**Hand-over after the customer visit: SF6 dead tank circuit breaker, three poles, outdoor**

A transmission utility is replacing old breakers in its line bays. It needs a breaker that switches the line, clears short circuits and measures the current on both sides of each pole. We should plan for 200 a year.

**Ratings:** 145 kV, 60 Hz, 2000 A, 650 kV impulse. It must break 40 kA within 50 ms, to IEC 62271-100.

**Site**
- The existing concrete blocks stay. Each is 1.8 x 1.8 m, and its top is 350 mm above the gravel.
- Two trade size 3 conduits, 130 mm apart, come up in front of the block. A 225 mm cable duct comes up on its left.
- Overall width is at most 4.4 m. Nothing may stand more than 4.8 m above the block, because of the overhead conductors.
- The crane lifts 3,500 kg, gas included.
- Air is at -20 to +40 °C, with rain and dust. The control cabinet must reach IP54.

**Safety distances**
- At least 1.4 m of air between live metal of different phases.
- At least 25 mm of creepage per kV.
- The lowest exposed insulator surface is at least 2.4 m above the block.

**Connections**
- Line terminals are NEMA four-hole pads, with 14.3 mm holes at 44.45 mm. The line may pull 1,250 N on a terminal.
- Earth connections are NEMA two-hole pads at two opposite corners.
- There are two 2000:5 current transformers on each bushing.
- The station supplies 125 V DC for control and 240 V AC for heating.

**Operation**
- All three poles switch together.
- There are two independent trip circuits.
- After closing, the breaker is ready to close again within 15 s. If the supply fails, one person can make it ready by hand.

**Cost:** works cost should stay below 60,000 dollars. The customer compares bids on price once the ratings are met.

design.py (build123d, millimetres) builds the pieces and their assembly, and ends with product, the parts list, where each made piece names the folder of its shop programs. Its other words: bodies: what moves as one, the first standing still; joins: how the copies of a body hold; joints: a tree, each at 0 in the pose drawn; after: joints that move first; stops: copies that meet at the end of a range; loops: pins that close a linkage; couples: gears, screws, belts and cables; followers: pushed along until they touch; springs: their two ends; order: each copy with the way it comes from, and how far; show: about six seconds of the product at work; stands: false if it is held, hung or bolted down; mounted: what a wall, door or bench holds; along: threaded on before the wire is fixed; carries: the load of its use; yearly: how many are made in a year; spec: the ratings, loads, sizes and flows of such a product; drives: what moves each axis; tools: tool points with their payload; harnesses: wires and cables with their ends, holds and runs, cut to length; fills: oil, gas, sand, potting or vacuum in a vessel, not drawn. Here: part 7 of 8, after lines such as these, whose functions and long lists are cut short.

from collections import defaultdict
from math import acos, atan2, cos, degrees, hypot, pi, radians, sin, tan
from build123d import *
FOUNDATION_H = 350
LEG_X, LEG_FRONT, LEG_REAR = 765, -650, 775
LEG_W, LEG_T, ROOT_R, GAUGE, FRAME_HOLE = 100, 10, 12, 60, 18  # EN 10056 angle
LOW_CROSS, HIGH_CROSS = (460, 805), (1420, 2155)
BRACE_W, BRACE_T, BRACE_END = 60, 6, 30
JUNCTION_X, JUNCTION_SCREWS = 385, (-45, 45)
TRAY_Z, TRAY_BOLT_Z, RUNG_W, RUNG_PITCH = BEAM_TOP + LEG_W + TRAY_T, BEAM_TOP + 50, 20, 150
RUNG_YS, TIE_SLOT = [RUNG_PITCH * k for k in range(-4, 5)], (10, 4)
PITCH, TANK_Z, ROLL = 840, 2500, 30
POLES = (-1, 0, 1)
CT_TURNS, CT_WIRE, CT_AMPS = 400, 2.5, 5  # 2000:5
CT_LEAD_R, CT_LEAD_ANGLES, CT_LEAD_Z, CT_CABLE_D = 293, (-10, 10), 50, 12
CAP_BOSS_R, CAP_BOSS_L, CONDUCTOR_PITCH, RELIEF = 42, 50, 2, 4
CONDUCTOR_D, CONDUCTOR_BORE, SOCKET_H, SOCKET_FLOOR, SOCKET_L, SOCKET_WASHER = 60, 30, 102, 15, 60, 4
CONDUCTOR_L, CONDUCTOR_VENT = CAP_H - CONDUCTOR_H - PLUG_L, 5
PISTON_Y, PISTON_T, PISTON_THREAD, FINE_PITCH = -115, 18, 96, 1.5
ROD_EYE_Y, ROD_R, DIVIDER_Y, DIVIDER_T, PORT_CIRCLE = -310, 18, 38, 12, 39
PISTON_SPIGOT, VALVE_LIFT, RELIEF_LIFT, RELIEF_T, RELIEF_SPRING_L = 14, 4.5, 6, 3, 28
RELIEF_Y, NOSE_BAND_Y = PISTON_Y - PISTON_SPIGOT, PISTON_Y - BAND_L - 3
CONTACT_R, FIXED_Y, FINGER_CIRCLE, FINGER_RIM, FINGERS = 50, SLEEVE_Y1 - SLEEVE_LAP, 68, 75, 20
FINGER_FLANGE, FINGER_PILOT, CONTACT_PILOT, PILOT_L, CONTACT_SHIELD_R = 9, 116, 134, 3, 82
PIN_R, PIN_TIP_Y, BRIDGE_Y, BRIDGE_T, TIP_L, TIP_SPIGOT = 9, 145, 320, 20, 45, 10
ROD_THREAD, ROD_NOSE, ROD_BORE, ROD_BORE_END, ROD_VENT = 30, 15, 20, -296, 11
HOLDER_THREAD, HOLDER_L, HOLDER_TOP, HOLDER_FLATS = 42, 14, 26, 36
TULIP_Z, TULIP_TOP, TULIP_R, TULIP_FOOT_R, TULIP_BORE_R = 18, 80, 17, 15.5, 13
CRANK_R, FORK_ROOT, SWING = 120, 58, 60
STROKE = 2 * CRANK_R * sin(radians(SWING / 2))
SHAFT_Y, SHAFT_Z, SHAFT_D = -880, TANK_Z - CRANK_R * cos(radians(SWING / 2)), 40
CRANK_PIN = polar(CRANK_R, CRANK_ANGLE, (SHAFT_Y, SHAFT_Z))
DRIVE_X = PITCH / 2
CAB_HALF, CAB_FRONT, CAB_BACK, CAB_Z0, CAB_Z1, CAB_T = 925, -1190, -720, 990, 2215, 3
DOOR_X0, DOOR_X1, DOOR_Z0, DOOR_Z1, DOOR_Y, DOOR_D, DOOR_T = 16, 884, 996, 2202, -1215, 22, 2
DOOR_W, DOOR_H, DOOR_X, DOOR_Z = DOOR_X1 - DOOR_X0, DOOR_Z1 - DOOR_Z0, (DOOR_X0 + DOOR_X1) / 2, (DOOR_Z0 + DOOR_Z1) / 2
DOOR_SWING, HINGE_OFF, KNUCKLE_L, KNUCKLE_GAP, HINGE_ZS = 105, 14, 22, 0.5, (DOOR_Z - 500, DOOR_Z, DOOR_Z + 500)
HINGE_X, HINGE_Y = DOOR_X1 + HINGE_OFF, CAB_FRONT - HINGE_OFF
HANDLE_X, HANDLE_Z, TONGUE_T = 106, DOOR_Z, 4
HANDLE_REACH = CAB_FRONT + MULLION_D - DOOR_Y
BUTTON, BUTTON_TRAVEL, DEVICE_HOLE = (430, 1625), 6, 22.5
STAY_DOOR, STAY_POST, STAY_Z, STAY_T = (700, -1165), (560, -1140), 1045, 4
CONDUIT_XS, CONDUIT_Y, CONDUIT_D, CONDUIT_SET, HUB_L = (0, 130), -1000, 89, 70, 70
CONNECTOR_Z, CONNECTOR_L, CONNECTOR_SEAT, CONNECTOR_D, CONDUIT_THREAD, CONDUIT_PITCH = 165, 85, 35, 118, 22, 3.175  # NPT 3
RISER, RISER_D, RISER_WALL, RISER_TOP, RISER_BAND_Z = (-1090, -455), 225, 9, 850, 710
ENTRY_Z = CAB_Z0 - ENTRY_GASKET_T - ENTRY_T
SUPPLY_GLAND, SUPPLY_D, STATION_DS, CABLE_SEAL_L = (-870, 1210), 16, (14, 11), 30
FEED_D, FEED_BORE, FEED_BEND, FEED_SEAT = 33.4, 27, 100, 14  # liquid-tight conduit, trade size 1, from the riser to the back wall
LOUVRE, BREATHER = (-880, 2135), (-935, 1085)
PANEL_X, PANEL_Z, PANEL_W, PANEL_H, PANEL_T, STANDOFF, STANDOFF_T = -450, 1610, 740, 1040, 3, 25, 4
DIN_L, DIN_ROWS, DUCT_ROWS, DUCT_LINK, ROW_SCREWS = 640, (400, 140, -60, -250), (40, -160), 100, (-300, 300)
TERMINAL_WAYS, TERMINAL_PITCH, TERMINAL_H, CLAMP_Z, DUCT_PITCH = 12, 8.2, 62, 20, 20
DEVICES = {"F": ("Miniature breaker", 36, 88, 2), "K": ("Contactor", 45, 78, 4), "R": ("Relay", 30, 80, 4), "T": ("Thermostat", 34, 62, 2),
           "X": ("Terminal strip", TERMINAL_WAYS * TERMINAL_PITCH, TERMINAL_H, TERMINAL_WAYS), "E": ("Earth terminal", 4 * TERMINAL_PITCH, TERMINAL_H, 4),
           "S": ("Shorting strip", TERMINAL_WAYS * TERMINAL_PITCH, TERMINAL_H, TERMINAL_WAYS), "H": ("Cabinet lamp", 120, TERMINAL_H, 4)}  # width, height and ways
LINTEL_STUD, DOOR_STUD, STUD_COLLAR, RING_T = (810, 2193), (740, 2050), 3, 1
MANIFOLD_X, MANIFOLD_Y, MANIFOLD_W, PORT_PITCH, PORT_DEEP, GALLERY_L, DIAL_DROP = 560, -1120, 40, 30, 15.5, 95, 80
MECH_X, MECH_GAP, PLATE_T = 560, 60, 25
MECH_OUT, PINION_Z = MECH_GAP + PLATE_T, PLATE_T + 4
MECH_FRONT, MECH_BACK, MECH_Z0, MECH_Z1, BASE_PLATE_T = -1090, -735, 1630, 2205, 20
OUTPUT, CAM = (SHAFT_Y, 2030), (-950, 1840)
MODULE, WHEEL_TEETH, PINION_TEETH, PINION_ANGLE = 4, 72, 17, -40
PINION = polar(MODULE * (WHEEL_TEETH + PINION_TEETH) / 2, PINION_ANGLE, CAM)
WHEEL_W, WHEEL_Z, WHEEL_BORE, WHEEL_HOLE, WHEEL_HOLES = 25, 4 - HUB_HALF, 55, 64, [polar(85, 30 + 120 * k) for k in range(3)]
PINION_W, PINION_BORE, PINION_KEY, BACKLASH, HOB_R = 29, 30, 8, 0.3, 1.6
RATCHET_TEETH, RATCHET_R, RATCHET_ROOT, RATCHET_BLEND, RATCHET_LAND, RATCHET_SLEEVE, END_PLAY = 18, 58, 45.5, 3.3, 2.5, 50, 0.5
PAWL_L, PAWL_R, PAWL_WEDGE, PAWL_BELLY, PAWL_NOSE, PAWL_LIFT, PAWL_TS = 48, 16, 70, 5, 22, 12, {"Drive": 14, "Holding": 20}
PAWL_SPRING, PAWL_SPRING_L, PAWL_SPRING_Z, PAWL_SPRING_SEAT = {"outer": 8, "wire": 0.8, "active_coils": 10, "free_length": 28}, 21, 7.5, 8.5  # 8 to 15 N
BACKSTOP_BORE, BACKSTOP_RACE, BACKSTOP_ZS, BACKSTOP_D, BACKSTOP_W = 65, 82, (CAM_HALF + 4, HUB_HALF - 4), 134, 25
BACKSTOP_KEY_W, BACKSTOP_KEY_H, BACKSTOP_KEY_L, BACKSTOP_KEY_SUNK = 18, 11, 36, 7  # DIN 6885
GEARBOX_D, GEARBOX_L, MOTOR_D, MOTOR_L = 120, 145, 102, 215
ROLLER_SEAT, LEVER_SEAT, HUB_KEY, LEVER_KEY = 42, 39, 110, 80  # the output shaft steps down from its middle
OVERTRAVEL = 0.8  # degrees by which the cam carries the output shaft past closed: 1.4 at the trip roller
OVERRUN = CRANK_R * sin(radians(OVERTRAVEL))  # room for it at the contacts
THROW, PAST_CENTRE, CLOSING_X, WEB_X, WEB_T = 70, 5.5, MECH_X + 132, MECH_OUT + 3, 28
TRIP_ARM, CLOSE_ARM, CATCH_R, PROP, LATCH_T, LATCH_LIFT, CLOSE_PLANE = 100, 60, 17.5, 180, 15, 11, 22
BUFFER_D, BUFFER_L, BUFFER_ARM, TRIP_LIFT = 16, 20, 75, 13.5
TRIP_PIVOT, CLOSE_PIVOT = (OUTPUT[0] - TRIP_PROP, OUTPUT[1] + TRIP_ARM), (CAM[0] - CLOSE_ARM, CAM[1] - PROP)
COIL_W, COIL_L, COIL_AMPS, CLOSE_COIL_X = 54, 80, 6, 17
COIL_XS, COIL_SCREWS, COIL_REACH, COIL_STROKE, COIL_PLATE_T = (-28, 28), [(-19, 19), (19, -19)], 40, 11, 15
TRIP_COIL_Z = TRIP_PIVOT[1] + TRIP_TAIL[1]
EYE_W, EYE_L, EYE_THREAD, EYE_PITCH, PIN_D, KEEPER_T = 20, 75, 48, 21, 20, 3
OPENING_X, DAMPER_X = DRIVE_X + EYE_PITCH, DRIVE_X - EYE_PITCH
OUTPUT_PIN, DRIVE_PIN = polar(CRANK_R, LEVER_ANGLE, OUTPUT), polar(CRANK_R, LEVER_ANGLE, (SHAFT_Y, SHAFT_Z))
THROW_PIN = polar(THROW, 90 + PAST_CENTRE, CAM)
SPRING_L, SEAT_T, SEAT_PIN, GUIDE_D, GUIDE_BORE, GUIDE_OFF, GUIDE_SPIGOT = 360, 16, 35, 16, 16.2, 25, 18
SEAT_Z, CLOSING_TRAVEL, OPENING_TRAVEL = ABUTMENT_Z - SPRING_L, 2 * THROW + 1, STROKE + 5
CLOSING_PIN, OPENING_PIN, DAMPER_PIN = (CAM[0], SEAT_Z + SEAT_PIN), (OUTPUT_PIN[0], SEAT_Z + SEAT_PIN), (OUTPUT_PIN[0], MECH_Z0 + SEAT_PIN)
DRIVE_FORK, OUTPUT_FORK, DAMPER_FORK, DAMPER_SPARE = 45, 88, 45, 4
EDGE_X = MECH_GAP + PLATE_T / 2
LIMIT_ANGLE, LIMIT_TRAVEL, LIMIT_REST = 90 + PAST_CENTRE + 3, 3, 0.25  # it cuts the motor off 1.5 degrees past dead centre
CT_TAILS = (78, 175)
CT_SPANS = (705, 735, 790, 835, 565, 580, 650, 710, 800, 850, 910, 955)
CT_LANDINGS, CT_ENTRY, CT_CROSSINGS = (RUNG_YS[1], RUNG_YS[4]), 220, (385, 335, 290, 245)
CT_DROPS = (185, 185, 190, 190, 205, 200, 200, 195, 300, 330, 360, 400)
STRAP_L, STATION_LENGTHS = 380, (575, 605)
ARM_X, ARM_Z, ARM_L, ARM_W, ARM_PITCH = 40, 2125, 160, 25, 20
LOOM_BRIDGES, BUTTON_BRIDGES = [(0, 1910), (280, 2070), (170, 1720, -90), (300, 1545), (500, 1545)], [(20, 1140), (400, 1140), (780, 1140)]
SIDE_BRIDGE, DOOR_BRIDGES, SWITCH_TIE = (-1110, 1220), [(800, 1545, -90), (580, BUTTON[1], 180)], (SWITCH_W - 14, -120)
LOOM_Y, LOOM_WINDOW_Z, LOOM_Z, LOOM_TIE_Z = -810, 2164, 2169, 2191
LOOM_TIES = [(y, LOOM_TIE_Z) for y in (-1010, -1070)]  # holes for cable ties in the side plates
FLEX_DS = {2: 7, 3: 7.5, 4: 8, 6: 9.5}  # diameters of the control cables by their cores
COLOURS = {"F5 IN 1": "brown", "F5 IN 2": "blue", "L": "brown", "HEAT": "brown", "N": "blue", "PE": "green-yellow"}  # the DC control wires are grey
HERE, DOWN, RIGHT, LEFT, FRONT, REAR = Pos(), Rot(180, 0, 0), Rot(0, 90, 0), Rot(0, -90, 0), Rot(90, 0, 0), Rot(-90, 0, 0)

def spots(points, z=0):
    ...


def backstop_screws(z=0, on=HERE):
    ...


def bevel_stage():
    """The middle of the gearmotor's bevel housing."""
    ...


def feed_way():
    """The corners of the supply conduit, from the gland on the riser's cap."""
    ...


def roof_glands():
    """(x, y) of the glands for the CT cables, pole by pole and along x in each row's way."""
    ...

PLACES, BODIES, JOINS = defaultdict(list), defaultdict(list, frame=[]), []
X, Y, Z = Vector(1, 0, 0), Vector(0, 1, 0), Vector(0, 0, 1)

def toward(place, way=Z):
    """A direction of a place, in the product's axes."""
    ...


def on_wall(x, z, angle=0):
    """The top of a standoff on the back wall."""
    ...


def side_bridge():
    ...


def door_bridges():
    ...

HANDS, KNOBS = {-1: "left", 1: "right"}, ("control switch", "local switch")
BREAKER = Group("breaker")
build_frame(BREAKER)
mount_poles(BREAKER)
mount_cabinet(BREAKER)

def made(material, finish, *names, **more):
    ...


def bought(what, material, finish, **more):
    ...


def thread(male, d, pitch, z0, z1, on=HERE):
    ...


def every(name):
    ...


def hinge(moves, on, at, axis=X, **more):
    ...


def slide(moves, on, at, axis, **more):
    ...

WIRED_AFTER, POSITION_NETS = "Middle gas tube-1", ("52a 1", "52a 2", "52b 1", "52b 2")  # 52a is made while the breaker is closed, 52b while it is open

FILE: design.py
def ct_harness(n):
    """The cable of the n-th current transformer, counted as the roof glands are: down to its tray, tied at each rung, and through the roof to its shorting terminals."""
    index = sorted(range(n - n % 4, n - n % 4 + 4), key=lambda i: PLACES["Gland"][i].position.Y)[n % 4]
    gland, roof = PLACES["Gland"][index], PLACES["Gland"][len(roof_glands()) + n]
    lane, down, lying = roof.position, toward(gland), TRAY_Z + CT_CABLE_D / 2
    strip_number, pair = divmod(sorted(roof_glands()).index(roof_glands()[n]), 3)
    mouth = (PLACES["Shorting strip"][strip_number] * Pos(4 * TERMINAL_PITCH * (pair - 1), TERMINAL_H / 2, CLAMP_Z)).position
    rungs = [y for y in RUNG_YS[::-1] if y <= CT_LANDINGS[gland.position.Y > 0]]
    holds = {"can": {"by": f"Gland-{index + 1}", "at": gland.position + down * 9, "along": down},
             **{f"rung{k}": {"tie": f"Cable tray-{n // 4 + 1}", "at": (lane.X, y, lying), "along": -Y} for k, y in enumerate(rungs, 1)},
             "roof": {"by": f"Gland-{len(roof_glands()) + n + 1}", "at": lane + Z * 9, "along": -Z}}
    on_tray = [word for k in range(2, len(rungs) + 1) for word in (RUNG_PITCH, f"rung{k}")]
    inside = [CT_DROPS[n]]
    if lane.X > 0:
        holds["arm"] = {"tie": "Cable arm-1", "at": (ARM_X, CAB_BACK - CAB_T - ARM_L + ARM_PITCH * (n % 4 + 0.5), ARM_Z + CT_CABLE_D / 2), "along": -X}
        inside = [CT_CROSSINGS[n % 4], "arm", *inside]
    return {
        "name": f"CT cable {n + 1}", "after": WIRED_AFTER, "holds": holds,
        "ends": {"ct": {"on": f"CT winding-{index + 1}", "by": "lead", "at": (PLACES["CT winding"][index] * Pos(CT_LEAD_R, 0, CT_LEAD_Z)).position, "out": down},
                 "strip": {"on": f"Shorting strip-{strip_number + 1}", "by": "ferrule", "at": mouth, "out": Z, "row": X, "pitch": TERMINAL_PITCH}},
        "runs": [["ct", CT_TAILS[index % 2], "can", CT_SPANS[n], gland.position + down * 170, (lane.X, rungs[0] + 110, lying + 60), "rung1", *on_tray, CT_ENTRY, "roof", *inside, "strip"]],
        "cables": [{"kind": "2x4 cable", "d": CT_CABLE_D, "from": "ct", "to": "strip",
                    "cores": [[f"CT{n + 1} X1", "1", "1", "brown", CT_AMPS], [f"CT{n + 1} X2", "2", "2", "blue", CT_AMPS]]}],
    }


def lead(name, n, place, by="lead"):
    place = PLACES[name][n - 1] * place
    return {"on": f"{name}-{n}", "by": by, "at": place.position, "out": toward(place)}


def tied(bridge, bundle, side=1):
    return {"tie": f"Standoff-{PLACES['Standoff'].index(bridge) + 1}", "at": (bridge * Pos(8, 12 * side, bundle / 2)).position, "along": toward(bridge, X)}


def clamps(row, ways):
    """Ferrules in a row of screw clamps: R3t is the top row of relay 3, X1b the bottom row of terminal strip 1."""
    name, width, height, poles = DEVICES[row[0]]
    n, up = int(row[1:-1]), 1 if row[-1] == "t" else -1
    pins = {str(way): (PLACES[name][n - 1] * Pos(width * ((way - 0.5) / poles - 0.5), up * height / 2, CLAMP_Z)).position for way in ways}
    return {"on": f"{name}-{n}", "by": "ferrule", "at": sum(pins.values(), Vector()) / len(pins), "out": up * Z, "row": X, "pins": pins}


def chained(nets, pin):
    """A wire from each pin of a net to the next."""
    return [[net, pin(a), pin(b), f"2.5 mm2 {COLOURS.get(net, 'grey')} 600 V", amps] for net, amps, chain in nets for a, b in zip(chain.split(), chain.split()[1:])]


def flex(row, end, amps, ways, pins=None, kind="flex cable"):
    """A cable from a row of terminals to a device; ways gives each core's net and terminal, in the order of the device's pins."""
    return {"kind": f"{len(ways)}x1.5 {kind}", "d": FLEX_DS[len(ways)], "from": row, "to": end,
            "cores": [[net, str(way), str(pin), COLOURS.get(net, "black"), amps * (net != "PE")] for (net, way), pin in zip(ways.items(), pins or range(1, len(ways) + 1))]}

def mechanism_harness():
    """A cable from terminal strips 1 and 2 to each device of the mechanism; tied into one loom, they pass the side plates' windows.
    The limit switch is on its break contact, 1-2, which the crank opens at full charge."""
    ends = {
        "coils": clamps("X1t", range(1, TERMINAL_WAYS + 1)),
        "signals": clamps("X2t", range(2, TERMINAL_WAYS + 1)),
        "motor": lead("Gearmotor", 1, bevel_stage() * Pos(0, GEARBOX_D / 2 + MOTOR_L - 70, -MOTOR_D / 2) * DOWN),
        "close": lead("Coil", 1, Pos(0, COIL_W / 2, -30) * REAR),
        "trip1": lead("Coil", 2, Pos(0, COIL_W / 2, -30) * REAR),
        "trip2": lead("Coil", 3, Pos(COIL_W / 2, 0, -30) * RIGHT),
        "aux": {**lead("Auxiliary switch", 1, Pos(0, 36, 79) * REAR, "ferrule"), "row": Y, "pitch": 6.5},
        "limit": lead("Limit switch", 1, Pos(18, 0, 14) * RIGHT),
        "counter": lead("Counter", 1, Pos(28, 0, 25) * RIGHT),
        "gas": lead("Density monitor", 1, Pos(0, -8, -DIAL_DROP) * Rot(0, 70, 0) * Pos(0, 0, 48)),
    }
    cheek, front, wall_y = MECH_X + MECH_OUT + 10, MECH_FRONT - COIL_PLATE_T - 30, CAB_BACK - CAB_T - STANDOFF - 15
    holds = {
        **{f"wall{n}": tied(on_wall(*p), 30 if n < 3 else FLEX_DS[2]) for n, p in enumerate(LOOM_BRIDGES, 1)},
        **{f"edge{n}": {"tie": "Right plate-1", "at": (cheek, y, z + 7), "along": -Y} for n, (y, z) in enumerate(LOOM_TIES, 1)},
        "a": {"at": (-110, wall_y - 5, LOOM_BRIDGES[0][1] + 8), "along": X},
        "b": {"at": (70, wall_y, LOOM_BRIDGES[0][1] + 16), "along": X},
        "c": {"at": (cheek + 35, LOOM_Y - 60, LOOM_Z + 3), "along": -Y},
        "d": {"at": (cheek + 18, -938, LOOM_TIE_Z - 5), "along": -Y},
        "e": {"at": (cheek + 10, front, LOOM_Z - 25), "along": -Z},
        "f": {"at": (cheek + 20, front, TRIP_COIL_Z + 60), "along": -Z},
        "g": {"at": (cheek + 20, front, TRIP_COIL_Z - 10), "along": -Z},
    }
    windows = [(MECH_X + s * EDGE_X, LOOM_Y, LOOM_WINDOW_Z) for s in HANDS]
    under_coils = [(MECH_X + x, front, TRIP_COIL_Z - 75) for x in (MECH_GAP, 10)]
    loom = ["a", 121, "wall1", 63, "b", 290, "wall2", 490, *windows, "c", 76, "d", 81, "edge1", 60, "edge2", 95, "e", 75, "f", 70, "g"]
    branches = [["b", 260, "wall3", 230, "wall4", 200, "wall5", 205, "close"], ["b", 165, "motor"], ["c", 110, "aux"], ["d", 230, "limit"],
                ["e", 73, "gas"], ["f", 92, "trip2"], ["g", 125, "counter"], ["g", 215, *under_coils, "trip1"]]
    cables = [flex("coils", "motor", 7.2, {"MOTOR+": 1, "MOTOR-": 2}),
              flex("coils", "aux", COIL_AMPS, {"CLOSE": 3, "CLOSE COIL": 4, "TRIP1": 7, "TRIP1 COIL": 8, "TRIP2": 10, "TRIP2 COIL": 11}),
              flex("coils", "close", COIL_AMPS, {"CLOSE COIL": 4, "CLOSE-": 6}), flex("coils", "counter", 0.1, {"CLOSE COIL": 5, "CLOSE-": 6}),
              flex("coils", "trip1", COIL_AMPS, {"TRIP1 COIL": 8, "TRIP1-": 9}), flex("coils", "trip2", COIL_AMPS, {"TRIP2 COIL": 11, "TRIP2-": 12}),
              flex("signals", "limit", 0.1, {"CLOSE+": 3, "CHARGE": 2}),
              flex("signals", "gas", 0.1, {"CLOSE+": 3, "GAS ALARM": 4, "TRIP1+": 5, "GAS GOOD 1": 6, "TRIP2+": 7, "GAS GOOD 2": 8}),
              flex("signals", "aux", 0.1, {net: way for way, net in enumerate(POSITION_NETS, 9)}, range(7, 11))]
    return {"name": "Mechanism", "after": WIRED_AFTER, "ends": ends, "holds": holds, "cables": cables,
            "runs": [{"via": via, "cover": "ties"} for via in (["coils", 188, "a"], ["signals", 348, "a"], loom)] + branches}


def supply_nets():
    return [(f"F{n} IN {pole}", amps, f"X3t.{2 * n - 2 + pole} F{n}b.{pole}") for n, amps in enumerate((7.2, *[COIL_AMPS] * 3, 0.7), 1) for pole in (1, 2)]


def control_nets():
    """F1 to F5 guard motor, closing, both trips, and heat and light. K1 runs the motor while the right door is shut. R1 stops pumping. R2 and R3 are each fed from their own trip supply
    through their own density contact. They are up while the gas is good, so low gas or a broken wire opens the coils' circuits, whatever the other supplies do; R4 warns first.
    R5 is up while the spring is slack, R6 watches the supply. X3 to X5 take the station's cables.
    Each relay has, from its top row to its bottom row, make contacts on ways 1 and 2, a break contact on way 3 and its coil on way 4.
    A close command passes the break contacts of R1 and R5 and a make contact of R2; if it stays on, R5 picks R1 up, which then holds itself."""
    signals = [(f"R{n} SIGNAL {k}", 0.1, f"X5t.{2 * n - 6 + k} R{n}{row}.{way}") for n, way in ((3, 3), (4, 1), (5, 1), (6, 3)) for k, row in enumerate("tb", 1)]
    signals += [(net, 0.1, f"X2b.{way} X5t.{way}") for way, net in enumerate(POSITION_NETS, 9)]
    return supply_nets() + signals + [
        ("F1+", 7.2, "F1t.1 K1t.1"), ("F1-", 7.2, "F1t.2 K1t.2"), ("MOTOR+", 7.2, "K1b.1 X1b.1"), ("MOTOR-", 7.2, "K1b.2 X1b.2"),
        ("CHARGE", 0.1, "R5t.4 X2b.2 X6t.3"), ("RUN", 0.1, "X6t.4 K1b.4"), ("ANTI-PUMP", 0.1, "R1t.2 R5t.2 R1t.4"),
        ("GAS ALARM", 0.1, "X2b.4 R4t.4"), ("GAS GOOD 1", 0.1, "X2b.6 R2b.4"), ("GAS GOOD 2", 0.1, "X2b.8 R3b.4"),
        *[(net, COIL_AMPS, chain) for net, chain in {
            "CLOSE+": "F2t.1 X2b.3 R6t.4 X4t.7 X4t.1", "CLOSE-": "K1t.4 F2t.2 X1b.6 R4b.4 R6b.4 R1b.4 R5b.4", "REMOTE CLOSE": "X4t.2 X4t.11", "CLOSE COMMAND": "X4t.12 R1b.2 R5b.2 R1b.3",
            "CLOSE 1": "R1t.3 R5t.3", "CLOSE 2": "R5b.3 R2b.1", "CLOSE": "R2t.1 X1b.3", "CLOSE COIL": "X1b.4 X1b.5",
            "TRIP1+": "F3t.1 X2b.5 X4t.3 X4t.8", "TRIP1 COMMAND": "X4t.4 X4t.9 R2b.2", "TRIP1": "R2t.2 X1b.7", "TRIP1-": "F3t.2 R2t.4 X1b.9",
            "TRIP2+": "F4t.1 X2b.7 X6t.1 X4t.5", "TRIP2 COMMAND": "X6t.2 R3b.1 X4t.6", "TRIP2": "R3t.1 X1b.10", "TRIP2-": "F4t.2 R3t.4 X1b.12"}.items()],
        ("L", 0.7, "F5t.1 H1b.2 T1t.1"), ("HEAT", 0.7, "T1b.1 X6t.9"), ("N", 0.7, "H1b.3 F5t.2 X6t.10"), ("PE", 0, "E1t.1 X6t.11")]


def panel_harness():
    """Wired on the bench. Each four clamps are served through the nearest slot of the duct beside them. A tied trunk links the two ducts through a gap between the relays."""
    groups, taps = defaultdict(set), defaultdict(dict)
    on_panel = lambda x, y: (on_wall(PANEL_X, PANEL_Z) * Pos(x, y, PANEL_T + 7.5 + CLAMP_Z)).position
    fork = lambda n, x: f"duct{n} slot{(x + DIN_L // 2) // DUCT_PITCH}"

    def pin(name):
        row, way = name.split(".")
        row += "abc"[(int(way) - 1) // 4]
        groups[row].add(int(way))
        return f"{row}.{way}"

    wires = chained(control_nets(), pin)
    ends, holds = {end: clamps(end[:-1], sorted(ways)) for end, ways in groups.items()}, {}
    runs = [{"via": [fork(1, DUCT_LINK), DUCT_ROWS[0] - DUCT_ROWS[1] + 2, fork(2, DUCT_LINK)], "cover": "ties", "dressed": True}]
    for name, end in ends.items():
        x, y = end["at"].X - PANEL_X, end["at"].Z - PANEL_Z
        duct = min((row for row in DUCT_ROWS if (row - y) * end["out"].Z > 0), key=lambda row: abs(row - y))
        taps[duct][name] = DUCT_PITCH * round(x / DUCT_PITCH)
    for n, duct in enumerate(DUCT_ROWS, 1):
        forks = sorted(set(sorted([DUCT_LINK, *taps[duct].values()])[1:-1]))
        holds |= {fork(n, x): {"at": on_panel(x, duct), "along": X} for x in forks}
        runs += [{"via": [fork(n, a), b - a, fork(n, b)], **({"in": f"Wire duct-{n}"} if b - a > 2 * DUCT_PITCH else {"dressed": True})} for a, b in zip(forks, forks[1:])]
        for name, x in taps[duct].items():
            near, outside = min(max(x, forks[0]), forks[-1]), on_panel(x, duct) - ends[name]["out"] * 30
            length = abs(x - near) + 28 + round((ends[name]["at"] - outside).length)
            runs.append({"via": [fork(n, near), length, *[on_panel(x, duct)] * (x != near), outside, name], "dressed": True})
    return {"name": "Control panel", "after": "Terminal strip-4", "ends": ends, "holds": holds, "wires": wires, "runs": runs}


def switch_harness():
    """To the control switch, and to the switch that chooses between local and remote closing."""
    ends = {name.split()[0]: {**lead("Control switch", n, Pos(0, 0, -60) * DOWN, "ferrule"), "row": X, "pitch": 5} for n, name in enumerate(KNOBS, 1)}
    edge = (PLACES["Switch bracket"][0] * Pos(SWITCH_TIE[0] + 7, PANEL_T + 8, SWITCH_TIE[1])).position
    return {"name": "Local switches", "after": WIRED_AFTER, "ends": {"strip": clamps("X4b", range(7, TERMINAL_WAYS + 1)), **ends},
            "holds": {"edge": {"tie": "Switch bracket-1", "at": edge, "along": Z}}, "runs": [["strip", 575, "edge", 315, "control"], ["edge", 220, "local"]],
            "cables": [flex("strip", "control", COIL_AMPS, {"CLOSE+": 7, "LOCAL CLOSE": 10, "TRIP1+": 8, "TRIP1 COMMAND": 9}),
                       flex("strip", "local", COIL_AMPS, {"LOCAL CLOSE": 10, "REMOTE CLOSE": 11, "CLOSE COMMAND": 12})]}


def heater_harness():
    ways = {"HEAT": 9, "N": 10, "PE": 11}
    ends = {"strip": clamps("X6b", ways.values()), **{f"heater{n}": lead("Heater", n, Pos(-70, 30, 25) * REAR) for n in (1, 2)}}
    return {"name": "Heaters", "after": WIRED_AFTER, "ends": ends, "holds": {"wall": tied(on_wall(*BUTTON_BRIDGES[0]), 8, -1)},
            "runs": [["strip", 300, "heater1"], ["strip", 560, "wall", 130, "heater2"]], "cables": [flex("strip", f"heater{n}", 0.35, ways, kind="silicone cable") for n in (1, 2)]}


def door_harness():
    """Along the back and side walls to the door switch, and up beside the hinge to the trip button on the right door.
    The door switch is on its make contact, 1-4, which the shut door holds closed."""
    holds = {**{f"wall{n}": tied(on_wall(*p), 14) for n, p in enumerate(BUTTON_BRIDGES, 1)}, "side": tied(side_bridge(), 8),
             "fork": {"at": (CAB_HALF - 40, BREATHER[0] - 40, BUTTON_BRIDGES[-1][1] + 60), "along": -Y}, **{f"door{n}": tied(place, 8) for n, place in enumerate(door_bridges(), 1)}}
    return {"name": "Right door", "after": WIRED_AFTER, "holds": holds,
            "ends": {"strip": clamps("X6b", (1, 2, 3, 4)), "button": lead("Trip button body", 1, Pos(11, 0, -45) * RIGHT), "switch": lead("Limit switch", 2, Pos(18, 0, 14) * RIGHT)},
            "runs": [["strip", 620, "wall1", 385, "wall2", 385, "wall3", 285, "fork", 145, "side", 420, "door1", 285, "door2", 138, "button"], ["fork", 220, "switch"]],
            "cables": [flex("strip", "button", COIL_AMPS, {"TRIP2+": 1, "TRIP2 COMMAND": 2}), flex("strip", "switch", 0.1, {"CHARGE": 3, "RUN": 4}, (1, 4))]}


def bonding_strap(n, hand):
    """Hangs in a loop from the lintel to a door."""
    ring = lambda k: {"on": f"Earth stud-{k}", "by": "ring M6", "at": (PLACES["Earth stud"][k - 1] * Pos(0, 0, STUD_COLLAR)).position, "out": -Z, "row": Y}
    frame, leaf = ring(n), ring(n + 2)
    return {"name": f"{hand.title()} door bond", "after": every("Stay screw")[-1], "ends": {"frame": frame, "door": leaf},
            "runs": [["frame", STRAP_L, (frame["at"].X, CAB_FRONT + 15, DOOR_STUD[1] - 90), (leaf["at"].X, CAB_FRONT, DOOR_STUD[1] - 110), "door"]],
            "wires": [["PE", "frame.1", "door.1", "4 mm2 green-yellow flex"]]}


def station_supplies():
    """One cable brings four pairs from the battery, the station service and its earth up the riser, and through its conduit to the back wall."""
    wall, cap = (place.position for place in PLACES["Supply gland"])
    strip_end = clamps("X3b", range(1, 11))
    ends = {"station": {"by": "open", "at": (*RISER, 10), "out": Z}, "jacket": {"by": "strip", "at": strip_end["at"] - Vector(0, 12, 110), "along": Z}, "strip": strip_end, "earth": clamps("E1b", [1])}
    holds = {"cap": {"by": "Supply gland-2", "at": cap + 10 * Z, "along": Z}, "wall": {"by": "Supply gland-1", "at": wall + 10 * Y, "along": -Y}}
    corners = [cap + Vector(p) for p in feed_way()]
    bends = [b + FEED_BEND * ((a - b).normalized() * (1 - sin(t)) + (c - b).normalized() * (1 - cos(t)))
             for a, b, c in zip(corners, corners[1:], corners[2:]) for t in map(radians, range(0, 91, 30))]
    cores = [(net, f"strip.{way}", COLOURS.get(net, "red" if way % 2 else "black"), amps) for way, (net, amps, _) in enumerate(supply_nets(), 1)] + [("PE", "earth.1", COLOURS["PE"], 0)]
    return {"name": "Station supplies", "after": WIRED_AFTER, "ends": ends, "holds": holds,
            "runs": [["station", 855, "cap"], {"via": ["cap", 733, *bends, "wall"], "in": "Supply conduit-1"}, ["wall", 385, "jacket"],
                     *[{"via": via, "dressed": True} for via in (["jacket", 106, "strip"], ["jacket", 128, "earth"])]],
            "cables": [{"kind": "12x2.5 cable", "d": SUPPLY_D, "from": "station", "to": "jacket", "cores": [[net, str(k), str(k), colour, amps] for k, (net, _, colour, amps) in enumerate(cores, 1)]}],
            "wires": [[net, f"jacket.{k}", pin, f"2.5 mm2 {colour} 600 V", amps] for k, (net, pin, colour, amps) in enumerate(cores, 1)]}


def station_cable(n, name, row, ways):
    """Comes up the n-th conduit and through its seal, to the first ways of its terminal strip."""
    x, y, pins = CONDUIT_XS[n - 1], CONDUIT_Y, [(pin.split("."), net, amps) for net, amps, chain in control_nets() for pin in chain.split()]
    cores = sorted((int(way), net, amps) for (at, way), net, amps in pins if at == row + "t")[:ways]
    end, d = clamps(row + "b", range(1, ways + 1)), STATION_DS[n - 1]
    return {"name": name, "after": WIRED_AFTER, "ends": {"station": {"by": "open", "at": (x - CONDUIT_SET, y, 10), "out": Z}, "strip": end},
            "holds": {"seal": {"by": f"Cable seal {d}-1", "at": (x, y, ENTRY_Z + 5), "along": Z}},
            "runs": [["station", 985, (x - CONDUIT_SET / 2, y, (CAB_Z0 + CONNECTOR_Z) / 2), "seal", STATION_LENGTHS[n - 1], "strip"]],
            "cables": [{"kind": f"{ways}x1.5 cable", "d": d, "from": "station", "to": "strip", "cores": [[net, str(way), str(way), "black", amps] for way, net, amps in cores]}]}


def outlet_cable():
    """The service outlet on the rear rail has a feeder of its own, which comes up from the station in flexible conduit."""
    box = lead("Junction box", 1, Pos(15, -217.5, 37) * FRONT)
    x, y = box["at"].X, LEG_REAR - LEG_T - BRACE_W - 20
    return {"name": "Service outlet", "after": WIRED_AFTER, "ends": {"box": box, "station": {"by": "open", "at": (x, y, FOUNDATION_H + 10), "out": Z}},
            "runs": [{"via": ["box", 705, (x, y, LOW_CROSS[1]), "station"], "cover": "grey conduit 16"}],
            "cables": [{"kind": "3x2.5 cable", "d": 10, "from": "station", "to": "box",
                        "cores": [["OUTLET L", "1", "1", "brown", 16], ["OUTLET N", "2", "2", "blue", 16], ["PE", "3", "3", "green-yellow", 0]]}]}


GREY, DARK, ZINC, STAINLESS, STEEL, ALUMINIUM = "#b8bbc1 paint", "#24272d paint", "zinc steel", "stainless steel 304", "steel C45", "aluminium 6061-T6"
STANDARDS = {"Bolt": "ISO4017", "Screw": "ISO4762", "Sunk screw": "ISO10642", "Set screw": "ISO4026", "Nut": "ISO4032", "Dowel": "ISO2338", "O-ring": "ORING"}
GEARMOTOR = "bevel planetary gear motor 125 V DC 900 W, size 120, 250 N m at 20 rpm, with output flange, brake and second input shaft"
ROLLER_BEARING, SMALL_ROLLER_BEARING = "cylindrical roller bearing NJ308, 40x90x23", "cylindrical roller bearing NJ406, 30x90x23"
POLE_BEARING, BACKSTOP = "cylindrical roller bearing NJ1008, 40x68x15, greased", "bolt-on sprag freewheel 65x134x40 as backstop, 1600 N m, 3200 N m peak, greased"
SOLENOID, DAMPER, AUXILIARY = "solenoid actuator 125 V DC 750 W short duty, conical pole, 200 N, 11 mm", "oil damper cylinder 52 x 124, 1300 J in a 40 mm cushion with 40 kN end stop, 20 mm return cushion", "rotary auxiliary switch, 12 contacts, 125 V DC 10 A; 52a on 3-4, 5-6, 7-8, 52b on 1-2, 9-10"
LIMIT, LOCK = "plunger limit switch 125 V DC 5 A, spring return, changeover: 1 common, 2 NC, 4 NO", "padlockable quarter-turn L handle with detent"
BUTTON_UNIT, SELECTOR = "22 mm mushroom push button switch 125 V DC 10 A, spring return", "22 mm rotary cam switch 125 V DC 10 A with detent"

PIECES = {
    **made("mild steel S235", ZINC, "Foot", "Leg extension", "Leg", "Splice", "Front brace", "Side brace", "Upper brace", "Brace spacer", "Cross rail", "Side rail", "Slotted rail",
           "Beam", "Saddle", "Top tie", "Upper spacer", "Lower spacer", "Hood rail", "Tongue", "Door stay", "Spring bar", "Pin keeper", "Mechanism rail", "Leg spacer"),
    **made("aluminium A356", "aluminium", "Tank", "Rear cover", "Crank housing", "Terminal cap", "Moving side carrier", "Fixed carrier"),
    **made("aluminium A356", DARK, "Base flange", "Top flange"),
    **made(ALUMINIUM, "aluminium", "Vent ring", "Support plate", "Guide plate", "Piston", "Relief valve", "Chamber divider", "Contact shield", "End shield", "Exhaust shield", "Screw shield", "Earth shield",
           "Riser spigot", "Seal cap", "Blind cap", "Port cap", "Manifold"),
    **made("aluminium 6101-T6", "aluminium", "Conductor"),
    **made("aluminium 6101-T6", "silver", "Conductor plug", "Socket"),
    **made(ALUMINIUM, "silver", "Puffer cylinder"),
    **made("aluminium 5052-H32", "aluminium", "CT floor", "CT cover", "Gland plate", "Riser plate"),
    **made("porcelain", "#8e9b9a paint", "Porcelain"),
    **made("cement", "cement", "Base cement", "Top cement"),
    **made("grain-oriented electrical steel", "steel", "CT core"),
    **made("copper winding", "copper", "CT winding"),
    **made("GPO-3 laminate", "#9c3b2e plastic", "CT clamp"),
    **made("rubber EPDM", "black rubber", "CT pad", "Gland plate gasket"),
    **made("rubber EPDM", "grey rubber", "Weather seal"),
    **made("cast epoxy", "#8a4a2b plastic", "Support insulator"),
    **made("filament-wound GRP", "#b9b36a plastic", "Insulating tube"),
    **made("G10 laminate", "#b9b36a plastic", "Pull rod"),
    **made("PTFE", "white plastic", "Main nozzle", "Auxiliary nozzle", "Rod baffle"),
    **made("copper CuCr1Zr", "silver", "Main contact", "Finger ring"),
    **made("copper CuCr1Zr", "copper", "Tulip holder", "Arcing pin"),
    **made("tungsten-copper contact", "copper", "Tulip", "Arcing tip"),
    **made("copper ETP", "copper", "Earth lead"),
    **made("alloy steel 42CrMo4", "steel", "Actuating rod", "Middle shaft", "Outer shaft", "Link shaft", "Bell crank", "Cam shaft", "Output shaft", "Drive pin",
           "Stop pin", "Drive rod", "Opening rod", "Closing rod", "Opening guide", "Closing guide", "Trunnion", "Drive pawl pin", "Holding pawl pin", "Pawl post"),
    **made("alloy steel 42CrMo4", "blackened steel", "Coupling", "Drive lever", "Output lever", "Roller lever", "Cam", "Interlock collar"),
    **made("case-hardening steel 16MnCr5", "blackened steel", "Latch", "Trip latch", "Drive pawl", "Holding pawl"),
    **made("case-hardening steel 16MnCr5", "steel", "Latch shaft", "Trip shaft"),
    **made("nitriding steel 31CrMoV9", "blackened steel", "Pinion", "Ratchet"),
    **made("ductile iron GJS-600", "blackened steel", "Charging wheel"),
    **made("structural steel S355", ZINC, "Left plate", "Right plate", "Base plate", "Back plate", "Coil plate", "Hand lever"),
    **made("cast steel", ZINC, "Opening seat", "Closing seat", "Damper foot"),
    **made("spring steel", DARK, "Opening spring", "Closing spring"),
    **made("spring steel", "steel", "Latch spring", "Pawl spring", "Relief spring", "Valve plate"),
    **made("steel DC01", GREY, "Cabinet shell", "Cabinet floor", "Cabinet roof", "Mullion", "Louvre plate", "Left door", "Right door", "Hood"),
    **made("mild steel S235", GREY, "Lintel", "Standoff", "Stay post", "Stay lug", "Cable arm", "Switch lug", "Gland pad", "Rod upstand", "Wall stiffener"),
    **made("steel DC01", DARK, "Switch bracket", "Position scale"),
    **made("steel DC01", "#e0b020 paint", "Charge flag"),
    **made("steel DC01", "#c0281e paint", "Position flag"),
    **made("galvanised steel DX51D", ZINC, "Control panel", "Cable tray", "Spring guard"),
    **made(STAINLESS, "stainless steel", "Earth pad", "Hinge leaf", "Hinge knuckle", "Hinge pin", "Hasp", "Hasp tab", "Button guard", "Deflector", "Left gas tube", "Middle gas tube", "Right gas tube"),
    **made(STAINLESS, "#8f857a paint", "Rating plate"),
    **made("soda-lime glass", "clear", "Window pane"),
    **{name: {"bought": f"{STANDARDS[kind]} {size}"} for name in PLACES for kind, _, size in [name.rpartition(" ")] if kind in STANDARDS and size[-1].isdigit()},
    "Anchor": {"bought": "ROD M20x50"},
    "Rivet": {"bought": "RIVET 4x3"},
    "Anchor nut": bought("hexagon flange nut EN 1661 M20, class 8", STEEL, ZINC, threads=[thread(False, 20, 2.5, 0, 20)]),
    "Socket screw": bought("socket screw M16x40 with captive conical washer, class 8.8", STEEL, "steel", threads=[thread(True, 16, 2, 0, SOCKET_WASHER - 40)]),
    "Roller bearing": bought(ROLLER_BEARING, "bearing steel 100Cr6", "steel", grams=500),
    "Roller race": bought(ROLLER_BEARING, "bearing steel 100Cr6", "steel", grams=170),
    "Small roller bearing": bought(SMALL_ROLLER_BEARING, "bearing steel 100Cr6", "steel", grams=600),
    "Small roller race": bought(SMALL_ROLLER_BEARING, "bearing steel 100Cr6", "steel", grams=170),
    "Pole roller bearing": bought(POLE_BEARING, "bearing steel 100Cr6", "steel", grams=160),
    "Pole roller race": bought(POLE_BEARING, "bearing steel 100Cr6", "steel", grams=65),
    "Backstop": bought(BACKSTOP, "bearing steel 100Cr6", "steel", grams=1500, threads=[thread(False, 10, 1.5, 0, -BACKSTOP_W, p) for p in backstop_screws()]),
    "Backstop race": bought(BACKSTOP, "bearing steel 100Cr6", "steel", grams=590),
    "Backstop key": bought(f"parallel key DIN 6885 A {BACKSTOP_KEY_W}x{BACKSTOP_KEY_H}x{BACKSTOP_KEY_L}", STEEL, "steel"),
    "Link pin": bought("hardened dowel pin with internal thread ISO 8735 12x28", "bearing steel 100Cr6", "steel"),
    "Circlip": bought("internal circlip DIN 472 12x1", "spring steel", "blackened steel", flexible=True),
    "Coiled pin": bought("heavy-duty coiled pin ISO 8748 12x60", "spring steel", "blackened steel"),
    "Trunnion bush": bought("wrapped PTFE-lined bush ISO 3547 30x34x10", "phosphor bronze", "bronze"),
    "Wheel bush": bought("wrapped PTFE-lined bush ISO 3547 50x55x25", "phosphor bronze", "bronze"),
    "Thrust washer": bought("hardened bearing washer LS 4060, 40x60x3.5", "bearing steel 100Cr6", "steel"),
    "Filter mat": bought("enclosure filter mat G4, 104 x 116 x 10, for IP54", "felt", "white plastic", grams=5),
    "Filter frame": bought("holder for filter mat 104 x 116, with insect screen", STAINLESS, "stainless steel", grams=150),
    "Filter stud": bought("weld stud ISO 13918 M6x12", "mild steel S235", "copper", threads=[thread(True, 6, 1, 12, 0)]),
    "Needle bearing": bought("needle roller bearing NK 18/20, 18x26x20, greased", "bearing steel 100Cr6", "steel"),
    "Latch buffer": bought("polyurethane buffer tube 16 x 20 for pin 10, 90 Shore A", "rubber PU", "#b5532a rubber"),
    **{f"Key 12x8x{length}": bought(f"parallel key DIN 6885 A 12x8x{length}", STEEL, "steel") for length in (HUB_KEY, LEVER_KEY)},
    "Insulator screw": bought("socket flange screw M10x40, class 8.8", STEEL, ZINC, threads=[thread(True, 10, 1.5, 0, -40)]),
    "Pinion screw": bought("hexagon screw ISO 10644 M10x20 with large captive washer", STEEL, ZINC, threads=[thread(True, 10, 1.5, 0, -17.5)]),
    "Valve screw": bought("shoulder screw ISO 7379 6x6 M5", STEEL, "steel", threads=[thread(True, 5, 0.8, 0, -8)]),
    "Guide nut": bought("all-metal flange lock nut DIN 6927 M12, class 10", STEEL, ZINC, threads=[thread(False, 12, 1.75, 0, 12)]),
    "Stay screw": bought("large-head shoulder screw 8x4.5 M6", STAINLESS, "stainless steel", threads=[thread(True, 6, 1, 0, -9)]),
    "Eye bolt": bought("eye bolt DIN 580 M12", STEEL, ZINC, threads=[thread(True, 12, 1.75, 0, -20)]),
    "Rod eye": bought("rod end with plain bush, bore 20, M16 female", STEEL, ZINC, threads=[thread(False, 16, 2, EYE_L, 44, RIGHT)]),
    "Crank eye": bought("rod end with PTFE-lined bush, bore 30, M16 female", STEEL, ZINC, threads=[thread(False, 16, 2, EYE_L, 44, RIGHT)]),
    "Cam roller": bought("needle support roller 20x60x25", "bearing steel 100Cr6", "steel"),
    "Trip roller": bought("full-complement needle support roller NATV 20, 20x47x25, static rating 35 kN", "bearing steel 100Cr6", "steel"),
    "Close roller": bought("full-complement stud track roller KRV 35, M16, static rating 23 kN", "bearing steel 100Cr6", "steel", threads=[thread(True, 16, 2, 0, -19)]),
    "Shaft seal": bought("double lip rotary shaft seal 40x55x12 for SF6", "rubber EPDM", "black rubber"),
    "Window gasket": bought("self-locking EPDM glazing profile for panel 2 and pane 4, cut and joined", "rubber EPDM", "black rubber"),
    "Door gasket": bought("self-adhesive hollow EPDM sponge profile 18 x 27, cut and joined, squeezed to 23", "foam", "black rubber"),
    "Guide band": bought("PTFE guide band 9.7 x 1.5, cut from strip", "PTFE", "white plastic", flexible=True),
    "Rod bush": bought("wrapped PTFE-lined bush ISO 3547 36x40x30", "phosphor bronze", "bronze"),
    "Eye bush": bought("wrapped PTFE-lined bush ISO 3547 12x14x12", "phosphor bronze", "bronze"),
    "Sliding contact": bought("silvered louvre contact band 20 x 0.3 for bore 124, 3000 A", "beryllium copper", "silver", flexible=True),
    "Socket spring": bought("silvered louvre contact band 20 x 0.3 for pin 58, 2000 A", "beryllium copper", "silver", flexible=True),
    "Rupture disc": bought("rupture disc DN65, 1.2 MPa, welded into a clamping ring 3 thick", "stainless steel 316", "stainless steel"),
    "Desiccant": bought("molecular sieve cartridge 0.5 kg", ALUMINIUM, "aluminium", grams=650),
    "Gas valve": bought("self-sealing SF6 angle valve M16 with O-ring, to tube 8", "brass CW617N", "nickel", threads=[thread(True, 16, 1.5, 0, -10)]),
    "Tube union": bought("compression fitting M12 with thread seal, to tube 8", "stainless steel 316", "stainless steel", threads=[thread(True, 12, 1.5, 0, -14)]),
    "Tube clip": bought("P-clip DIN 3016 8 x 12, M6", STAINLESS, "stainless steel", flexible=True),
    "Fill valve": bought("self-sealing SF6 fill coupling DN8, M16, with cap", "brass CW617N", "brass", threads=[thread(True, 16, 1.5, 0, -12)]),
    "Density monitor": bought("SF6 density monitor 100 mm, contacts 125 V: as the density falls 1-2 makes, then 3-4 and 5-6 break", STAINLESS, "stainless steel", grams=1200, threads=[thread(True, 12, 1.5, 0, 11)]),
    "Gearmotor": bought(GEARMOTOR, "aluminium A380", "#35506e paint", grams=19000),
    "Gearmotor shaft": bought(GEARMOTOR, STEEL, "steel", grams=490, threads=[thread(False, 10, 1.5, 0, -22, Pos(0, 0, PINION_Z + PINION_W))]),
    "Coil": bought(SOLENOID, STEEL, "black plastic", grams=1400, threads=[thread(False, 5, 0.8, 0, -12, p) for p in spots(COIL_SCREWS)]),
    "Plunger": bought(SOLENOID, STEEL, "steel", grams=90),
    "Damper": bought(DAMPER, STEEL, DARK, grams=2000),
    "Damper rod": bought(DAMPER, STEEL, "chrome", grams=500),
    "Auxiliary switch": bought(AUXILIARY, "PA6-GF30", "black plastic", grams=800),
    "Auxiliary rotor": bought(AUXILIARY, STEEL, "steel", grams=30),
    "Limit switch": bought(LIMIT, "PA6-GF30", "black plastic", grams=60),
    "Limit plunger": bought(LIMIT, STEEL, "steel", grams=15),
    "Counter": bought("impulse counter 125 V DC 2 W", "PC", "black plastic", grams=90),
    "Miniature breaker": bought("two-pole miniature circuit breaker 250 V 10 A, DIN rail clip", "PA6", "white plastic", grams=240),
    "Contactor": bought("contactor 125 V DC 16 A, DIN rail clip", "PA6", "grey plastic", grams=480),
    "Relay": bought("relay with socket 125 V DC 2 W, 2 NO (ways 1, 2) + 1 NC (way 3), DIN rail clip", "PC", "#d08a2c plastic", grams=110),
    "Thermostat": bought("cabinet thermostat 240 V 10 A, DIN rail clip", "PC", "grey plastic", grams=50),
    "Terminal strip": bought("12-way terminal block 600 V 30 A, DIN rail clip", "PA6", "grey plastic", grams=180),
    "Shorting strip": bought("12-way CT terminal block with shorting links 600 V 30 A, DIN rail clip", "PA6", "black plastic", grams=220),
    "Earth terminal": bought("4-way earth terminal block 6 mm2, bonding DIN rail clip", "PA6", "#8fb52a plastic", grams=90),
    "Cabinet lamp": bought("LED cabinet lamp 240 V 5 W with motion sensor, class II, DIN rail clip", "PC", "white plastic", grams=140),
    "Earth stud": bought("earthing weld stud M6x12 with collar", "mild steel S235", "copper", threads=[thread(True, 6, 1, STUD_COLLAR + 12, STUD_COLLAR)]),
    "Duct cover": bought("snap-on cover 40 x 640 for wire duct", "PVC", "grey plastic"),
    "DIN rail": bought("DIN rail 35 x 7.5 x 640", "galvanised steel DX51D", ZINC),
    "Wire duct": bought("slotted wire duct 40 x 60 x 640", "PVC", "grey plastic"),
    "Heater": bought("self-limiting PTC cabinet heater 240 V 75 W with thermal fuse", ALUMINIUM, "aluminium", grams=400),
    "Control switch": bought(SELECTOR, "PA6", "#9fb0a0 plastic", grams=150, threads=[thread(True, 22, 1.5, 0, -60)]),
    "Switch knob": bought(SELECTOR, "PA6", "black plastic", grams=25),
    "Trip button body": bought(BUTTON_UNIT, "zinc", "dark grey plastic", grams=160, threads=[thread(True, 22, 1.5, 0, -55)]),
    "Trip button": bought(BUTTON_UNIT, "PC", "#c8201c plastic", grams=50),
    "Handle boss": bought(LOCK, "zinc", "chrome", grams=220, threads=[thread(True, 22, 1.5, 0, 0.5 - HANDLE_REACH)]),
    "Handle": bought(LOCK, "zinc", "chrome", grams=320, threads=[thread(False, 6, 1, -HANDLE_REACH - TONGUE_T, 14 - HANDLE_REACH)]),
    **{f"Ring nut M{d}": bought(f"lock nut M{d}x1.5", "brass C360", "nickel", threads=[thread(False, d, 1.5, 0, 5)]) for d in (22, 32, 40)},
    "Gland": bought("cable gland M20x1.5", "brass C360", "nickel", threads=[thread(True, 20, 1.5, 0, -10)]),
    "Breather": bought("enclosure breather M40x1.5", "PA6", "#d5dae2 plastic", threads=[thread(True, 40, 1.5, 0, -14)]),
    "Vent plug": bought("snap-in vent plug 16", "TPE", "grey plastic"),
    "Conduit hub": bought("liquid-tight conduit clamp hub, trade size 3", "zinc", ZINC, threads=[thread(True, CONDUIT_D, CONDUIT_PITCH, 0, CONDUIT_THREAD)]),
    "Conduit nut": bought("conduit lock nut, trade size 3", "mild steel S235", ZINC, threads=[thread(False, CONDUIT_D, CONDUIT_PITCH, 0, 10)]),
    "Conduit": bought("liquid-tight conduit, trade size 3", "PVC", "#26282c plastic"),
    "Supply conduit": bought("liquid-tight flexible conduit, trade size 1", "PVC", "#7d8896 plastic"),
    "Conduit connector": bought("liquid-tight straight clamp connector, trade size 3", "aluminium A380", ZINC, threads=[thread(True, CONDUIT_D, CONDUIT_PITCH, 0, -CONDUIT_THREAD)]),
    "Conduit adapter": bought("PVC female adapter, trade size 3", "PVC", "#7d8896 plastic", threads=[thread(False, CONDUIT_D, CONDUIT_PITCH, 0, -CONDUIT_THREAD - 8)]),
    "Conduit stub": bought("rigid PVC conduit, schedule 40, trade size 3", "PVC", "#6b7584 plastic"),
    "Riser": bought("PVC cable duct 225 x 9", "PVC", "#7d8896 plastic"),
    "Riser seal": bought("EPDM wedge seal ring for pipe spigot 200", "rubber EPDM", "black rubber"),
    "Supply gland": bought("conduit clamp gland M32x1.5 with cable seal, for trade size 1", "brass C360", "nickel", threads=[thread(True, 32, 1.5, 0, -10)]),
    **{f"Cable seal {d}": bought(f"conduit sealing bushing, trade size 3, for cable {d}", "rubber EPDM", "black rubber") for d in STATION_DS},
    "Rod boot": bought("conical EPDM bellows, cuffs 114 and 16, 25 to 160 long", "rubber EPDM", "black rubber"),
    "Riser band": bought("pipe band clip 225", "PA6", "#1d4f9e plastic"),
    "Junction box": bought("outdoor junction box with socket outlet 240 V 16 A", "aluminium A380", GREY, grams=1600, threads=[thread(False, 8, 1.25, 0, 14, Pos(x, 0, 0)) for x in JUNCTION_SCREWS]),
    "Earth lug": bought("NEMA two-hole compression lug 150 mm2", "copper", "copper"),
}
for piece_name, planned in {
    "Terminal cap": [thread(False, CONDUCTOR_D, CONDUCTOR_PITCH, -CAP_BOSS_L, -RELIEF)],
    "Conductor": [thread(True, CONDUCTOR_D, CONDUCTOR_PITCH, CONDUCTOR_L, CONDUCTOR_L - CAP_BOSS_L - RELIEF)],
    "Finger ring": [thread(True, 2 * FINGER_RIM, FINE_PITCH, -FINGER_FLANGE, 0)],
    "Contact shield": [thread(False, 2 * FINGER_RIM, FINE_PITCH, 0, -FINGER_FLANGE)],
    "Actuating rod": [thread(True, ROD_THREAD, FINE_PITCH, ROD_NOSE, -RELIEF)],
    "Tulip holder": [thread(False, ROD_THREAD, FINE_PITCH, 0, TULIP_Z), thread(True, HOLDER_THREAD, FINE_PITCH, HOLDER_L, 0)],
    "Auxiliary nozzle": [thread(False, HOLDER_THREAD, FINE_PITCH, 0, HOLDER_L)],
    "Moving side carrier": [thread(False, PISTON_THREAD, FINE_PITCH, PISTON_Y, RELIEF_Y)],
    "Piston": [thread(True, PISTON_THREAD, FINE_PITCH, -RELIEF, -PISTON_SPIGOT)],
    "Arcing pin": [thread(True, 16, 2, BRIDGE_T + 20, BRIDGE_T - 1)],
    **{name: [thread(True, 12, 1.75, -GUIDE_SPIGOT, -3), thread(True, 12, 1.75, GUIDE_SPIGOT, 3, Pos(0, 0, SPRING_L + SEAT_T + travel))]
       for name, travel in (("Opening guide", OPENING_TRAVEL), ("Closing guide", CLOSING_TRAVEL))},
    "Base plate": [thread(False, 12, 1.75, 0, -BASE_PLATE_T, PLACES["Base plate"][0].inverse() * p) for p in PLACES["Opening guide"] + PLACES["Closing guide"]],
}.items():
    PIECES[piece_name]["threads"] = planned

PAWL_CARRIERS, CHARGING_TURN = {"Drive": "charging wheel", "Holding": "frame"}, 7 * 360 / RATCHET_TEETH  # the wheel takes up the ratchet's slack, then charges
CLOSING_TURN = 235  # the cam shaft runs some 60 degrees past its lower dead centre, where the backstop holds it

product = {
    "name": "SF6 dead tank circuit breaker, 145 kV",
    "yearly": 200,
    "pieces": PIECES,
    "bodies": BODIES,
    "joins": JOINS,
    "joints": [
        hinge("output shaft", "frame", (MECH_X, *OUTPUT), range=[-OVERTRAVEL, SWING], after={"trip plunger 1": COIL_STROKE}),
        hinge("drive rod", "output shaft", (DRIVE_X, *OUTPUT_PIN)),
        hinge("pole shaft", "frame", (0, SHAFT_Y, SHAFT_Z)),
        *[hinge(f"pull rod {k + 2}", "pole shaft", (k * PITCH, *CRANK_PIN)) for k in POLES],
        *[slide(f"contacts {k + 2}", "frame", (k * PITCH, PISTON_Y, TANK_Z), -Y, range=[-OVERRUN, STROKE]) for k in POLES],
        *[slide(f"transfer valve {k + 2}", f"contacts {k + 2}", (k * PITCH, DIVIDER_Y + DIVIDER_T, TANK_Z), Y, range=[0, VALVE_LIFT], holds_by="load") for k in POLES],

        *[slide(f"refill valve {k + 2}", "frame", (k * PITCH, PISTON_Y + PISTON_T, TANK_Z), Y, range=[0, VALVE_LIFT], holds_by="load") for k in POLES],
        *[slide(f"relief valve {k + 2}", "frame", (k * PITCH, RELIEF_Y, TANK_Z), -Y, range=[0, RELIEF_LIFT], holds_by="load") for k in POLES],
        hinge("opening rod", "output shaft", (OPENING_X, *OUTPUT_PIN)),
        slide("opening seat", "frame", (OPENING_X, *OPENING_PIN), -Z, range=[-OVERRUN, STROKE]),
        hinge("damper", "frame", (DAMPER_X, *DAMPER_PIN)),
        slide("damper rod", "damper", (DAMPER_X, *OUTPUT_PIN), -Z, range=[-DAMPER_SPARE, STROKE]),
        hinge("cam shaft", "frame", (MECH_X, *CAM), after={"close plunger": COIL_STROKE}),
        hinge("charging wheel", "frame", (MECH_X + WHEEL_Z + WHEEL_W / 2, *CAM)),
        *[hinge(f"{name.lower()} pawl", on, (PLACES[f"{name} pawl"][0] * Pos(0, 0, PAWL_SPRING_Z)).position, -X, range=[-1, PAWL_LIFT]) for name, on in PAWL_CARRIERS.items()],
        hinge("pinion", "frame", (MECH_X - MECH_OUT, *PINION)),
        hinge("closing rod", "cam shaft", (CLOSING_X, *THROW_PIN)),
        slide("closing seat", "frame", (CLOSING_X, *CLOSING_PIN), -Z, range=[-1, 2 * THROW]),
        hinge("trip latch", "frame", (MECH_X, *TRIP_PIVOT), range=[0, TRIP_LIFT]),
        hinge("close latch", "frame", (MECH_X, *CLOSE_PIVOT), range=[0, LATCH_LIFT]),
        *[slide(name, "frame", place.position, toward(place), range=[0, COIL_STROKE], **more)
          for place, (name, more) in zip(PLACES["Plunger"], {"close plunger": {"after": {"output shaft": SWING}}, "trip plunger 1": {}, "trip plunger 2": {}}.items())],
        *[slide(name, "frame", place.position, toward(place), range=[rest - LIMIT_TRAVEL, rest]) for name, rest, place in zip(("limit plunger", "door plunger"), (LIMIT_REST, 0), PLACES["Limit plunger"])],
        *[hinge(f"{hand} door", "frame", (s * HINGE_X, HINGE_Y, DOOR_Z), s * Z, range=[0, DOOR_SWING], after={f"{hand} handle": 90}, holds_by="hand") for s, hand in HANDS.items()],
        *[hinge(f"{hand} handle", f"{hand} door", (s * HANDLE_X, DOOR_Y, HANDLE_Z), -s * Y, range=[0, 90], holds_by=[f"Handle boss-{n}", f"Handle-{n}"]) for n, (s, hand) in enumerate(HANDS.items(), 1)],
        *[hinge(f"{hand} stay", f"{hand} door", (s * STAY_DOOR[0], STAY_DOOR[1], STAY_Z), Z) for s, hand in HANDS.items()],
        slide("trip button", "right door", (BUTTON[0], DOOR_Y, BUTTON[1]), Y, range=[0, BUTTON_TRAVEL], holds_by=["Trip button body-1", "Trip button-1"]),
        *[hinge(name, "frame", place.position, Y, range=[-45, 45], holds_by=[f"Control switch-{n}", f"Switch knob-{n}"]) for n, (name, place) in enumerate(zip(KNOBS, PLACES["Switch knob"]), 1)],
    ],
    "loops": [
        {"between": ["drive rod", "pole shaft"], "at": (DRIVE_X, *DRIVE_PIN), "axis": X},
        *[{"between": [f"pull rod {k + 2}", f"contacts {k + 2}"], "at": (k * PITCH, ROD_EYE_Y, TANK_Z), "axis": X} for k in POLES],
        {"between": ["opening rod", "opening seat"], "at": (OPENING_X, *OPENING_PIN), "axis": X},
        {"between": ["damper rod", "output shaft"], "at": (DAMPER_X, *OUTPUT_PIN), "axis": X},
        {"between": ["closing rod", "closing seat"], "at": (CLOSING_X, *CLOSING_PIN), "axis": X},
        *[{"between": [f"{hand} stay", "frame"], "type": "slot", "at": (s * STAY_POST[0], STAY_POST[1], STAY_Z), "axis": Z, "along": toward(place, X)}
          for (s, hand), place in zip(HANDS.items(), PLACES["Door stay"])],
    ],
    "couples": [{"follows": "pinion", "drive": "charging wheel", "ratio": -WHEEL_TEETH / PINION_TEETH, "between": ["Pinion-1", "Charging wheel-1"]}],
    "followers": [
        {"joint": "trip latch", "between": ["Dowel 8x70-1", "Trip latch-1", "Plunger-2", "Plunger-3", "Trip roller-1"], "toward": -1},
        {"joint": "close latch", "between": ["Latch-1", "Plunger-1", "Close roller-1"], "toward": -1},
        {"joint": "drive pawl", "between": ["Drive pawl-1", "Ratchet-1"], "toward": -1},
        {"joint": "holding pawl", "between": ["Holding pawl-1", "Charging wheel-1"], "toward": -1},
        {"joint": "limit plunger", "between": ["Limit plunger-1", "Cam shaft-1"], "toward": -1},
        {"joint": "door plunger", "between": ["Limit plunger-2", "Right door-1"], "toward": -1},
    ],
    "stops": [
        {"joint": "output shaft", "at": SWING, "between": ["Damper rod-1", "Damper-1"]},
        *[{"joint": "trip latch", "at": lift, "between": ["Trip latch-1", buffer]} for lift, buffer in zip((0, TRIP_LIFT), every("Latch buffer"))],
        *[{"joint": f"{hand} door", "at": DOOR_SWING, "between": [f"Door stay-{n}", f"Stay screw-{2 * n - 1}"]} for n, hand in enumerate(HANDS.values(), 1)],
    ],
